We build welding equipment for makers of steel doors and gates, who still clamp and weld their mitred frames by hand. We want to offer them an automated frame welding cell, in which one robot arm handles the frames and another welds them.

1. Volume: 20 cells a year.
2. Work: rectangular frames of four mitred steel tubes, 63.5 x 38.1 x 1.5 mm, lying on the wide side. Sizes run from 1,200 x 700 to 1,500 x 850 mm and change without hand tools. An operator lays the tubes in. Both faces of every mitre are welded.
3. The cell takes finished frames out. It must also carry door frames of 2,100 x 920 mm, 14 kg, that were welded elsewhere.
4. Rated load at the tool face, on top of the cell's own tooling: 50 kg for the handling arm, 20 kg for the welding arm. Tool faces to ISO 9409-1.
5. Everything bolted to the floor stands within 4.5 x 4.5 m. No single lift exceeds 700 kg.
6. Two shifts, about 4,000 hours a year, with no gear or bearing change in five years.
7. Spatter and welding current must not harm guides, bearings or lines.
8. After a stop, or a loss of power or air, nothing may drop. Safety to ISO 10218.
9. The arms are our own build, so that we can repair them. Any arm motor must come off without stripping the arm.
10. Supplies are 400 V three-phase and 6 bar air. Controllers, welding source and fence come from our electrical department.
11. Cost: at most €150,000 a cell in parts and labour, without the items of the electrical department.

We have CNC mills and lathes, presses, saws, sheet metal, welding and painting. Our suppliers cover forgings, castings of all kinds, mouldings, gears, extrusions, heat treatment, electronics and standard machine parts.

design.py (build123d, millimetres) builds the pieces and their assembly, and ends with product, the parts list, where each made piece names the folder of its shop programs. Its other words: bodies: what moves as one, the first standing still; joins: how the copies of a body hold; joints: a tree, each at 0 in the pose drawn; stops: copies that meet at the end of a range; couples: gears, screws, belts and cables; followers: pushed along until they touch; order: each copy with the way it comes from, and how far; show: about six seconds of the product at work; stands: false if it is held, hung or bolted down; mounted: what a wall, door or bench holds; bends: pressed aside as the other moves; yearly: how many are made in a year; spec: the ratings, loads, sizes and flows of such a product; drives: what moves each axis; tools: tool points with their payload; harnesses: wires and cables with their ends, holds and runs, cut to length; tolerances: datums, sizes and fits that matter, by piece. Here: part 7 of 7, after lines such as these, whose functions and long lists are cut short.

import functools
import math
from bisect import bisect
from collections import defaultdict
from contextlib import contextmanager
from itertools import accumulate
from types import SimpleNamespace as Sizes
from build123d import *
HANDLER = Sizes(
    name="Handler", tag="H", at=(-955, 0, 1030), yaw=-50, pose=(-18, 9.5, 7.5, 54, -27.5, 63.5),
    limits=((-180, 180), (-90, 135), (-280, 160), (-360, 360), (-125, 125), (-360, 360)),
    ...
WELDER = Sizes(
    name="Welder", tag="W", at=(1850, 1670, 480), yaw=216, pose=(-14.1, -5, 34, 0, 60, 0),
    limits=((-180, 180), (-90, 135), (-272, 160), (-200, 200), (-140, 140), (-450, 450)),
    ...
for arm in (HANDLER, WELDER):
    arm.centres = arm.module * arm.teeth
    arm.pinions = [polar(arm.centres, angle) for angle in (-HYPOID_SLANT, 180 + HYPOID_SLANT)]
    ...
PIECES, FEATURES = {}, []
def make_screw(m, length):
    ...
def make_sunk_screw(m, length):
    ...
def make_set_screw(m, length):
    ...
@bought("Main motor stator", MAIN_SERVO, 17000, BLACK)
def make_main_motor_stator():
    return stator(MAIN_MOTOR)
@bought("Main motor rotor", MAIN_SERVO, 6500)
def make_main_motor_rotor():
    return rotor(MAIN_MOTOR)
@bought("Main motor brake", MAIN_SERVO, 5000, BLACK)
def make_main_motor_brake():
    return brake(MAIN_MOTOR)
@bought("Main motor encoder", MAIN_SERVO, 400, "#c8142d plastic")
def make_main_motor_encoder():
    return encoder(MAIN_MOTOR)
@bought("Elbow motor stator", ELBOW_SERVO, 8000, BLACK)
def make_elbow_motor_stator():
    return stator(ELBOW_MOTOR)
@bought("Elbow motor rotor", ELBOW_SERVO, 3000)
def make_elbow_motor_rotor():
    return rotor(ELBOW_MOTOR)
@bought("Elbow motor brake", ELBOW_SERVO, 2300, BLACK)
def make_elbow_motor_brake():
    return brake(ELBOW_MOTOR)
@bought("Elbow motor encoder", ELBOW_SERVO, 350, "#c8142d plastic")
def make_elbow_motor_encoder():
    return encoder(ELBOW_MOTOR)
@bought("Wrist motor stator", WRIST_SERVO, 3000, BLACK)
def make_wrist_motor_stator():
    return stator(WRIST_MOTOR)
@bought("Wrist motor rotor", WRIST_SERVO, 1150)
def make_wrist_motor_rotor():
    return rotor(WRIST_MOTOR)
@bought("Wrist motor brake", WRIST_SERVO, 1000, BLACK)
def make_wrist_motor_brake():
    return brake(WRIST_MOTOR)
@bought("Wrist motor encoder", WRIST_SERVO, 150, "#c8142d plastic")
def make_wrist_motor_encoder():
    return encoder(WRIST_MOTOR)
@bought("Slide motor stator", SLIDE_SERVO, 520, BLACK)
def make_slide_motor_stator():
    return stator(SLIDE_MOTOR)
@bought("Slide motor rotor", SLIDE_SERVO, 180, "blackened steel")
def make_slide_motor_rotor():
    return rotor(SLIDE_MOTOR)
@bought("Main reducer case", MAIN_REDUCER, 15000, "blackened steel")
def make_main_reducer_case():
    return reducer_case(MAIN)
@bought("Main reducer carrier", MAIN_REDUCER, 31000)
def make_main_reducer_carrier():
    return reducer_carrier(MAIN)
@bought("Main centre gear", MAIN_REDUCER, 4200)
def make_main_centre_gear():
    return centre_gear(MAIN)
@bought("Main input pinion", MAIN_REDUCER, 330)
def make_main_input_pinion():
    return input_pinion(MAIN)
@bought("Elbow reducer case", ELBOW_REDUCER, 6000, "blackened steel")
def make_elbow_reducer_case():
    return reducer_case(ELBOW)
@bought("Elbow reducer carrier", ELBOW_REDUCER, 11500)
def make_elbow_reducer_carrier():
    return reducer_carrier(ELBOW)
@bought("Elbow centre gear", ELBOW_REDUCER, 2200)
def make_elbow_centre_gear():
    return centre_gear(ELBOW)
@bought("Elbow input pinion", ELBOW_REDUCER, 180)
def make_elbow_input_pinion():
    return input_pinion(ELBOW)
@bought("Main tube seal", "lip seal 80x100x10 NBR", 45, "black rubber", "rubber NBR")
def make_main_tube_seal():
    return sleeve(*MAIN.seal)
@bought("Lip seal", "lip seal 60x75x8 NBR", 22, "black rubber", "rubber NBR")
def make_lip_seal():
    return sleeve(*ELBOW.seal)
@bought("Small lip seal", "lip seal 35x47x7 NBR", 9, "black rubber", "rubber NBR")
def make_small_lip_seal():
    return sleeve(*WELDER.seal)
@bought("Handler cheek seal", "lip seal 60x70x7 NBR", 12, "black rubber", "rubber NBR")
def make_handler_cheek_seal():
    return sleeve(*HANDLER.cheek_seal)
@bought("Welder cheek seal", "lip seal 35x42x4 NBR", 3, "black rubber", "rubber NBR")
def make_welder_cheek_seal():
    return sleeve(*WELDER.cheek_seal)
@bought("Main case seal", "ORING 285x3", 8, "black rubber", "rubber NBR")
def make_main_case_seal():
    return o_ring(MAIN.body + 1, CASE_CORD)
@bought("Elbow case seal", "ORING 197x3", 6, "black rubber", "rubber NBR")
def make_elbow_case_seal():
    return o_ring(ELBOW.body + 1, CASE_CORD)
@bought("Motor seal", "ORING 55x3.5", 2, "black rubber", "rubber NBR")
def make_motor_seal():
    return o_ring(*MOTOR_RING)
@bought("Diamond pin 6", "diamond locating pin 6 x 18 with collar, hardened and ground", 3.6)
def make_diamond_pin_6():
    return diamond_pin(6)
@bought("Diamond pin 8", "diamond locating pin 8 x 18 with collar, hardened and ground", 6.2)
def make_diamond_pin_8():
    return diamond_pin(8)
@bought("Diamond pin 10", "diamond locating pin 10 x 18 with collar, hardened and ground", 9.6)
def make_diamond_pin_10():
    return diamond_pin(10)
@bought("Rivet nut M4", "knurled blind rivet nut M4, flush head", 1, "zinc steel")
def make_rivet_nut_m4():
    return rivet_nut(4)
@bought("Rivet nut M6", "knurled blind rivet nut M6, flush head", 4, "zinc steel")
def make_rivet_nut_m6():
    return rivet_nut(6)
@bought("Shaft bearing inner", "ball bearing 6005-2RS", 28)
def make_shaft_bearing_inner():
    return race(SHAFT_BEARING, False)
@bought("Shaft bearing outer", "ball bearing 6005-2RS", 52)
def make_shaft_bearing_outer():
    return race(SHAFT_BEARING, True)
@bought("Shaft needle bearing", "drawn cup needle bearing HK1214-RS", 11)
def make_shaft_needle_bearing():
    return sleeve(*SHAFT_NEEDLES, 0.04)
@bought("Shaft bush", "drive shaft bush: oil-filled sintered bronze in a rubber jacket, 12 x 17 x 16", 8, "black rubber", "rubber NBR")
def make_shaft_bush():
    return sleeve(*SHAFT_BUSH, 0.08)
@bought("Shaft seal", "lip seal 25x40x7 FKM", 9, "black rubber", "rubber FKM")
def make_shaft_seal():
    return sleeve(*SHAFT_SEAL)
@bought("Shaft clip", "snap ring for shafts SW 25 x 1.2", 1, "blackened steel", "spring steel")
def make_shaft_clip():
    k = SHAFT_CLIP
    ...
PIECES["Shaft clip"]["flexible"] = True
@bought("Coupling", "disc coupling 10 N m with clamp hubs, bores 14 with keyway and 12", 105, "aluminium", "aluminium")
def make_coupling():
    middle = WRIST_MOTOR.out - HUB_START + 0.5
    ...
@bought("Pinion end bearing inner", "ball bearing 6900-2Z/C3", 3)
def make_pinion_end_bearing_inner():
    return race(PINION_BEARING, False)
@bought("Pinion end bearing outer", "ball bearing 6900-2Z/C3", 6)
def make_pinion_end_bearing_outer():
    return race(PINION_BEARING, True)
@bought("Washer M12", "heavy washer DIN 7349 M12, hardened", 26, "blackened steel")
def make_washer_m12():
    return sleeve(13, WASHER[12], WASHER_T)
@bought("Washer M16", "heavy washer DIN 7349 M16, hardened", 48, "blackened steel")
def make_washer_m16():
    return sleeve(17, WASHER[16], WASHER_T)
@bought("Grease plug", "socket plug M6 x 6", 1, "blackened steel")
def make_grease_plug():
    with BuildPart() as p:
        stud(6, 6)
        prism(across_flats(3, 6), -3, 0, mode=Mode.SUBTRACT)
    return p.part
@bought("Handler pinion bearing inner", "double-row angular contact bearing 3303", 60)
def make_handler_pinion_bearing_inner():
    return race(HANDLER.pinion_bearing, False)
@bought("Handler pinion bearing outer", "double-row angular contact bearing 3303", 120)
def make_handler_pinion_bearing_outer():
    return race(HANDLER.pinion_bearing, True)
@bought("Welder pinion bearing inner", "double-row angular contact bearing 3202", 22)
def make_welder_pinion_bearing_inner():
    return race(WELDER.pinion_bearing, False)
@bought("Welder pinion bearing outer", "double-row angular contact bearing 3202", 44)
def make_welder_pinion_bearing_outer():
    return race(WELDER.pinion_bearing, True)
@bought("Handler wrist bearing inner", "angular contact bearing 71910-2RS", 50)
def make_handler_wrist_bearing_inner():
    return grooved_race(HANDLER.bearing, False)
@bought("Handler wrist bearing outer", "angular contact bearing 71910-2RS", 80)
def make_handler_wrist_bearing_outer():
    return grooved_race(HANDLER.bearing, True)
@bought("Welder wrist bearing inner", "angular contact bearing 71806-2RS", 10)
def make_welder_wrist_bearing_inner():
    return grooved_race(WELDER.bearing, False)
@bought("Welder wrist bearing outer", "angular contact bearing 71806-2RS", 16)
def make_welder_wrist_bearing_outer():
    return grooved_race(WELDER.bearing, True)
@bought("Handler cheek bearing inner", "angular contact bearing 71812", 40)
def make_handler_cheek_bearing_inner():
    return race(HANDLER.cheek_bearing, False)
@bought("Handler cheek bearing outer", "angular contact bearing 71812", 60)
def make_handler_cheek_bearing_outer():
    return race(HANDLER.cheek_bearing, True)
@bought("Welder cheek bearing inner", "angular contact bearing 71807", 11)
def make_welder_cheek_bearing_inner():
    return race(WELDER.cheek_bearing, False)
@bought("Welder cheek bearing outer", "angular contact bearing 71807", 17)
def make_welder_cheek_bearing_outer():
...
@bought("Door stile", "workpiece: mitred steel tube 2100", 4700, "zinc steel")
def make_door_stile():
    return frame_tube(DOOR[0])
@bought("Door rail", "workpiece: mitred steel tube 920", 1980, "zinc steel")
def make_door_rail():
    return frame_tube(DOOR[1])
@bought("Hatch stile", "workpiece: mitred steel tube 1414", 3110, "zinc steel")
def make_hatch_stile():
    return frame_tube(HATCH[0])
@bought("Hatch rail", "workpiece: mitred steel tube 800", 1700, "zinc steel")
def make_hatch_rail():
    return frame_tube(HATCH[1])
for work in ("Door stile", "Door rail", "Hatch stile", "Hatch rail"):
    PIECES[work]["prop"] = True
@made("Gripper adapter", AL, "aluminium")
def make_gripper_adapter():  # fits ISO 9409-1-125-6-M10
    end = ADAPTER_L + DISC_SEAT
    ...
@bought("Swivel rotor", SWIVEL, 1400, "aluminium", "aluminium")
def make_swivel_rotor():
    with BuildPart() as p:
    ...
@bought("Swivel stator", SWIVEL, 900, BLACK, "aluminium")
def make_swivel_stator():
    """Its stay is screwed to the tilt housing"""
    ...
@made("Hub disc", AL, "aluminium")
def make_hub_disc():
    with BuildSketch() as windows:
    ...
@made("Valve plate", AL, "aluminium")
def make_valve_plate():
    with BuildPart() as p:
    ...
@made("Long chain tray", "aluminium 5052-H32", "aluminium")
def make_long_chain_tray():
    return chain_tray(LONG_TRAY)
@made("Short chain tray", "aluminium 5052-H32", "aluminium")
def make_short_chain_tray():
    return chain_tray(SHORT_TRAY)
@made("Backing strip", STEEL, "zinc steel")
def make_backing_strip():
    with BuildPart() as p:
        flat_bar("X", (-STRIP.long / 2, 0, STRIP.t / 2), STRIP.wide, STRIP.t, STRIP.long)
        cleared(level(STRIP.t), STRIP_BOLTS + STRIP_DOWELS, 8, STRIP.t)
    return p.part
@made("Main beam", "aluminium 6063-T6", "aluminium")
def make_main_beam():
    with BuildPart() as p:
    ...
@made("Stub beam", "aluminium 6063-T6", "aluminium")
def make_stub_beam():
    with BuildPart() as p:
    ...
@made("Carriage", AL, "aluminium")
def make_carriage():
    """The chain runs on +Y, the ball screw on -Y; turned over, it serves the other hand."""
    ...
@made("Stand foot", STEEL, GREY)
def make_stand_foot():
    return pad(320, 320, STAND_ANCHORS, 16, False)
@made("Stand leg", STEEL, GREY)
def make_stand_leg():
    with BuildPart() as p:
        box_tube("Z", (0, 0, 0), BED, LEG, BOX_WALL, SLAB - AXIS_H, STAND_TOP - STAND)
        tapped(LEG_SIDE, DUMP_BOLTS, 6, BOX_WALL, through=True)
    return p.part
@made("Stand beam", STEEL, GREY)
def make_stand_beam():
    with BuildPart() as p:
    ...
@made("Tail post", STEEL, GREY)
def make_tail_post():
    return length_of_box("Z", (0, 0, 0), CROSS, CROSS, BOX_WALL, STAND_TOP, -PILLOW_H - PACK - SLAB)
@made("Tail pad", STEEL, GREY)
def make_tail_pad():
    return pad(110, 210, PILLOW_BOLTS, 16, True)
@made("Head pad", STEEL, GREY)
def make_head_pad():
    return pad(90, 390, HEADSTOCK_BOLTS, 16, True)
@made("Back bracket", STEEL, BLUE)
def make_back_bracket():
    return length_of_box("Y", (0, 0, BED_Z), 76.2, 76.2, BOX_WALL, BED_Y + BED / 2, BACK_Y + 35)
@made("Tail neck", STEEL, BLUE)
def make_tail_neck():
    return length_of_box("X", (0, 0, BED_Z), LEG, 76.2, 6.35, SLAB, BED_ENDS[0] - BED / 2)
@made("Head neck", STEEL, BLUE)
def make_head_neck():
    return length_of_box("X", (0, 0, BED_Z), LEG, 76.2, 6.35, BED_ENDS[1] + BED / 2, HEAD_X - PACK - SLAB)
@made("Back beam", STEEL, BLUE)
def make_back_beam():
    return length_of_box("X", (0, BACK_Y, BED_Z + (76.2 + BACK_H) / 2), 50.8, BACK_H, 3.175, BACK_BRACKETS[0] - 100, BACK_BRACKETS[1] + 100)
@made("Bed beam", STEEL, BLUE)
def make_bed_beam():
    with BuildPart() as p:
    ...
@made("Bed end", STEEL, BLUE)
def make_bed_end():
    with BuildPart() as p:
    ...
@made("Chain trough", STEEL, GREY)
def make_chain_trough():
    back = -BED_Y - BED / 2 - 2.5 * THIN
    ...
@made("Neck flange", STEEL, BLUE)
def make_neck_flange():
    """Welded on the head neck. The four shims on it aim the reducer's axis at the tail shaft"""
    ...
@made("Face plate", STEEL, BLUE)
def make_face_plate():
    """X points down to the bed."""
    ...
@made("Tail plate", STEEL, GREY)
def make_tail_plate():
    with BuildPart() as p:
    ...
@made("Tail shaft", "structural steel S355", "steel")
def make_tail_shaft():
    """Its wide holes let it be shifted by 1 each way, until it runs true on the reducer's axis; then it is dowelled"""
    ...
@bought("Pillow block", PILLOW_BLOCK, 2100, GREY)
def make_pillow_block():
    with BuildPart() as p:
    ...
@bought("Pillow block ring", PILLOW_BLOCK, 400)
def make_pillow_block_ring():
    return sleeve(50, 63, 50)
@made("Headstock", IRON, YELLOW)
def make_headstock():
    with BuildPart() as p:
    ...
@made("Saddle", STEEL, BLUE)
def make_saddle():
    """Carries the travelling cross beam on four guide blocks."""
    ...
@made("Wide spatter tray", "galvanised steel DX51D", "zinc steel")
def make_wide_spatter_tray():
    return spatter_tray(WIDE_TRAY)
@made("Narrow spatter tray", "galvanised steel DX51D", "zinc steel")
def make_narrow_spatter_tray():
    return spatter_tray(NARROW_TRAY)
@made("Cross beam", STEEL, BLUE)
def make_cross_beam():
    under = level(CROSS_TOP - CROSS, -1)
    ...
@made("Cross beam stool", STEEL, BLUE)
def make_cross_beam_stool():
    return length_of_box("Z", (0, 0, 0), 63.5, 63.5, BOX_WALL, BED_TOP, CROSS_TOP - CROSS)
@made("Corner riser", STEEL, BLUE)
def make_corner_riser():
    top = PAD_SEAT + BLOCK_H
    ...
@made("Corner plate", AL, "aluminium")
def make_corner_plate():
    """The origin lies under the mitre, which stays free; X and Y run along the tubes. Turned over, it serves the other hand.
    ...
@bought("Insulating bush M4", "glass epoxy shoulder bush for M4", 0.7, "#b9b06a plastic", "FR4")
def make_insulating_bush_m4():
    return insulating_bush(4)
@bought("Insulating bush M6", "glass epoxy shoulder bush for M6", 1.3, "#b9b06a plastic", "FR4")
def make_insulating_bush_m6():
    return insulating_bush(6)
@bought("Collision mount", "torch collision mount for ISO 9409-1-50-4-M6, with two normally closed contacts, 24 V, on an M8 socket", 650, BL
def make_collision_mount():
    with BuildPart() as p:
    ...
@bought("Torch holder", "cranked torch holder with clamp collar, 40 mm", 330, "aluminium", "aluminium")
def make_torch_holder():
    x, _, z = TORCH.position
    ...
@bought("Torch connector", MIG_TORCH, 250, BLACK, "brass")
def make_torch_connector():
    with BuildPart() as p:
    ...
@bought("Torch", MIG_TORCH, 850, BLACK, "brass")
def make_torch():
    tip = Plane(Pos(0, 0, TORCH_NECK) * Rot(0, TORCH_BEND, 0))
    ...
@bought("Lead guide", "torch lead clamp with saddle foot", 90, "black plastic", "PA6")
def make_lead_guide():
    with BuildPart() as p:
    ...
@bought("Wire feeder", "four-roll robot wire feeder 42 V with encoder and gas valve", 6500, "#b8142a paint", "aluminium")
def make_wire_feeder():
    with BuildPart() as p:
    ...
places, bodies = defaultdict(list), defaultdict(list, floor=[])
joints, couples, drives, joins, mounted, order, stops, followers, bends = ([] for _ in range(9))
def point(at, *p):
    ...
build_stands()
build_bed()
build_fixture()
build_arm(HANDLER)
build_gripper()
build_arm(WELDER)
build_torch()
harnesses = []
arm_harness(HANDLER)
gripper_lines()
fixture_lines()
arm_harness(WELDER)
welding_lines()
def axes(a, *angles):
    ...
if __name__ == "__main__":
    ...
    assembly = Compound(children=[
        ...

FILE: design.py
        *[at * make_screw(8, 16) for at in places["Screw M8x16"]],  # Screw M8x16
        *[at * make_screw(8, 20) for at in places["Screw M8x20"]],  # Screw M8x20
        *[at * make_screw(8, 25) for at in places["Screw M8x25"]],  # Screw M8x25
        *[at * make_screw(8, 30) for at in places["Screw M8x30"]],  # Screw M8x30
        *[at * make_screw(8, 35) for at in places["Screw M8x35"]],  # Screw M8x35
        *[at * make_screw(8, 130) for at in places["Screw M8x130"]],  # Screw M8x130
        *[at * make_screw(10, 12) for at in places["Screw M10x12"]],  # Screw M10x12
        *[at * make_screw(10, 25) for at in places["Screw M10x25"]],  # Screw M10x25
        *[at * make_screw(10, 50) for at in places["Screw M10x50"]],  # Screw M10x50
        *[at * make_screw(12, 35) for at in places["Screw M12x35"]],  # Screw M12x35
        *[at * make_screw(12, 40) for at in places["Screw M12x40"]],  # Screw M12x40
        *[at * make_screw(12, 45) for at in places["Screw M12x45"]],  # Screw M12x45
        *[at * make_screw(12, 50) for at in places["Screw M12x50"]],  # Screw M12x50
        *[at * make_screw(12, 55) for at in places["Screw M12x55"]],  # Screw M12x55
        *[at * make_screw(12, 70) for at in places["Screw M12x70"]],  # Screw M12x70
        *[at * make_screw(16, 40) for at in places["Screw M16x40"]],  # Screw M16x40
        *[at * make_screw(16, 50) for at in places["Screw M16x50"]],  # Screw M16x50
        *[at * make_screw(16, 65) for at in places["Screw M16x65"]],  # Screw M16x65
        *[at * make_screw(16, 90) for at in places["Screw M16x90"]],  # Screw M16x90
        *[at * make_screw(20, 60) for at in places["Screw M20x60"]],  # Screw M20x60
        *[at * make_set_screw(5, 8) for at in places["Set screw M5x8"]],  # Set screw M5x8
        *[at * make_set_screw(8, 16) for at in places["Set screw M8x16"]],  # Set screw M8x16

        *[at * make_sunk_screw(6, 35) for at in places["Sunk screw M6x35"]],  # Sunk screw M6x35
        *[at * make_sunk_screw(10, 70) for at in places["Sunk screw M10x70"]],  # Sunk screw M10x70
    ])

product = {
    "name": "Frame welding cell",
    "yearly": 20,
    "pieces": {name: entry for name, entry in PIECES.items() if places[name]},
    "bodies": dict(bodies),
    "joins": joins,
    "joints": joints,
    "stops": stops,
    "couples": couples,
    "followers": followers,
    "bends": bends,
    "drives": drives,
    "tools": [{"on": "Handler flange-1", "at": point(HANDLER.tool), "payload_kg": 50}, {"on": "Welder flange-1", "at": point(WELDER.tool), "payload_kg": 20}],
    # The controller, the welding source and the wire drum stand apart and are left out. From them come:
    #   400 V three-phase from one fused servo amplifier for each arm axis and the turnover, as a mean over a cycle 14 A (axes 1, 2), 10.5 A (axis 3, turnover), 5 A (wrist), by the screened power cables;
    #   24 V, 1 A for each brake, from the amplifier's brake output, by two cores of the same cables; the brakes shut without it;
    #   5 V, 0.3 A and the serial pair for each encoder, by the screened cables; 6 V from the cells in each base, over the backup board and a third pair in the same screens, keeps their count;
    #   48 V, 4 A (fuse 6 A) for the slide motors (each has its driver built in; one pushes at a time), 24 V, 1 A (fuse 2 A) for their logic and brakes and for the clamps' valves and sensors, CAN,
    #   and 6 bar air, by the dress pack to the gripper's distributor and through the hollow turnover axis to the fixture's two;
    #   24 V, 0.2 A from the safety relay for each of the two dump valves; 6 V from the controller's battery for the turnover's encoder (the slides' need none);
    #   welding current, gas, wire and the feeder's 42 V by the welding supply; the current goes back by the weld return;
    #   24 V, 50 mA from two safe inputs to the collision mount's two contacts, by the welding supply, the feeder and the blue cable along the torch lead.
    # Each base and each lower arm has its own earth lug; turrets, elbows and headstock are earthed by the earth cores of their motors. Gripper and bed carry 48 V at most.
    # The cell works behind a fence with gate switches, which is left out too.
    # The stop buttons are on the controller and its pendant: they drop the amplifiers' contactors, the 48 V, the clamps' 24 V and both dump valves.
    # Either contact of the collision mount stops the welder in the same way, and the arc.
    # Brakes and rod locks then shut, so that an open jaw stands still and a shut one keeps its tube.
    # With gripper and door, 30 kg m2, the controller holds axis 6 to 90 degrees a second, from which it stops within 15 degrees.
    "harnesses": harnesses,
    # Dowels that carry torque, or fix a piece where it was trued, sit in holes that are reamed through both pieces while these are screwed together.
    # Each piece's own steps show these holes at their finished size
    "tolerances": {"together": [
        ["Long rail pad", "Bed beam"], ["Back rail pad", "Bed beam"], ["Short rail pad", "Cross beam"], ["Corner riser", "Cross beam"], ["Saddle", "Cross beam"],
        ["Neck flange", "Face plate"], ["Tail shaft", "Tail plate"], ["Hub disc", "Gripper adapter"], ["Hub disc", "Main beam"], ["Hub disc", "Stub beam"],
        ["Handler tilt housing", "Handler trunnion"], ["Welder tilt housing", "Welder trunnion"], ["Welder flange", "Welder spindle"]]},
    "order": order,
    "stands": False,
    "mounted": mounted,  # by M20 and M16 floor anchors
    "show": [
        {"move": axes(WELDER, -2.3, -2.2, 2.1, -1.2, 0.5, -0.1) | {"tail back rail jaw": -78, "head front rail jaw": -78}, "seconds": 0.8, "steady": True},  # first mitre
        {"move": axes(WELDER, -10, -2.5, -3.5, -10, 2, 10) | axes(HANDLER, -10, 5, -5, -27, 35, 10), "seconds": 0.7},
        {"move": axes(WELDER, -17.7, 12.6, -11.7, -21.7, -9.4, 26.4) | axes(HANDLER, -22, 14.7, 1.5, -54, 84.3, 26.5), "seconds": 0.8},  # the door frame is turned flat
        {"move": axes(WELDER, -17, 8.4, -7.2, -21.9, -9.5, 27.2), "seconds": 0.8, "steady": True},  # second mitre
        {"move": axes(WELDER, -20, 5, -19, 0, 14, 10), "seconds": 0.5},
        {"move": axes(WELDER, -7, -15, -30, 0, 0, 0) | axes(HANDLER, 23, 31.5, 5.9, -54, 63.1, 26.5), "seconds": 1.1},  # and swung aside
        {"move": {"turnover": 180}, "seconds": 3}],  # for the seams underneath
    "spec": {"grams": 2350000},  # an estimate: arms of 560 and 540 kg, with pedestals, fixture and gripper
}
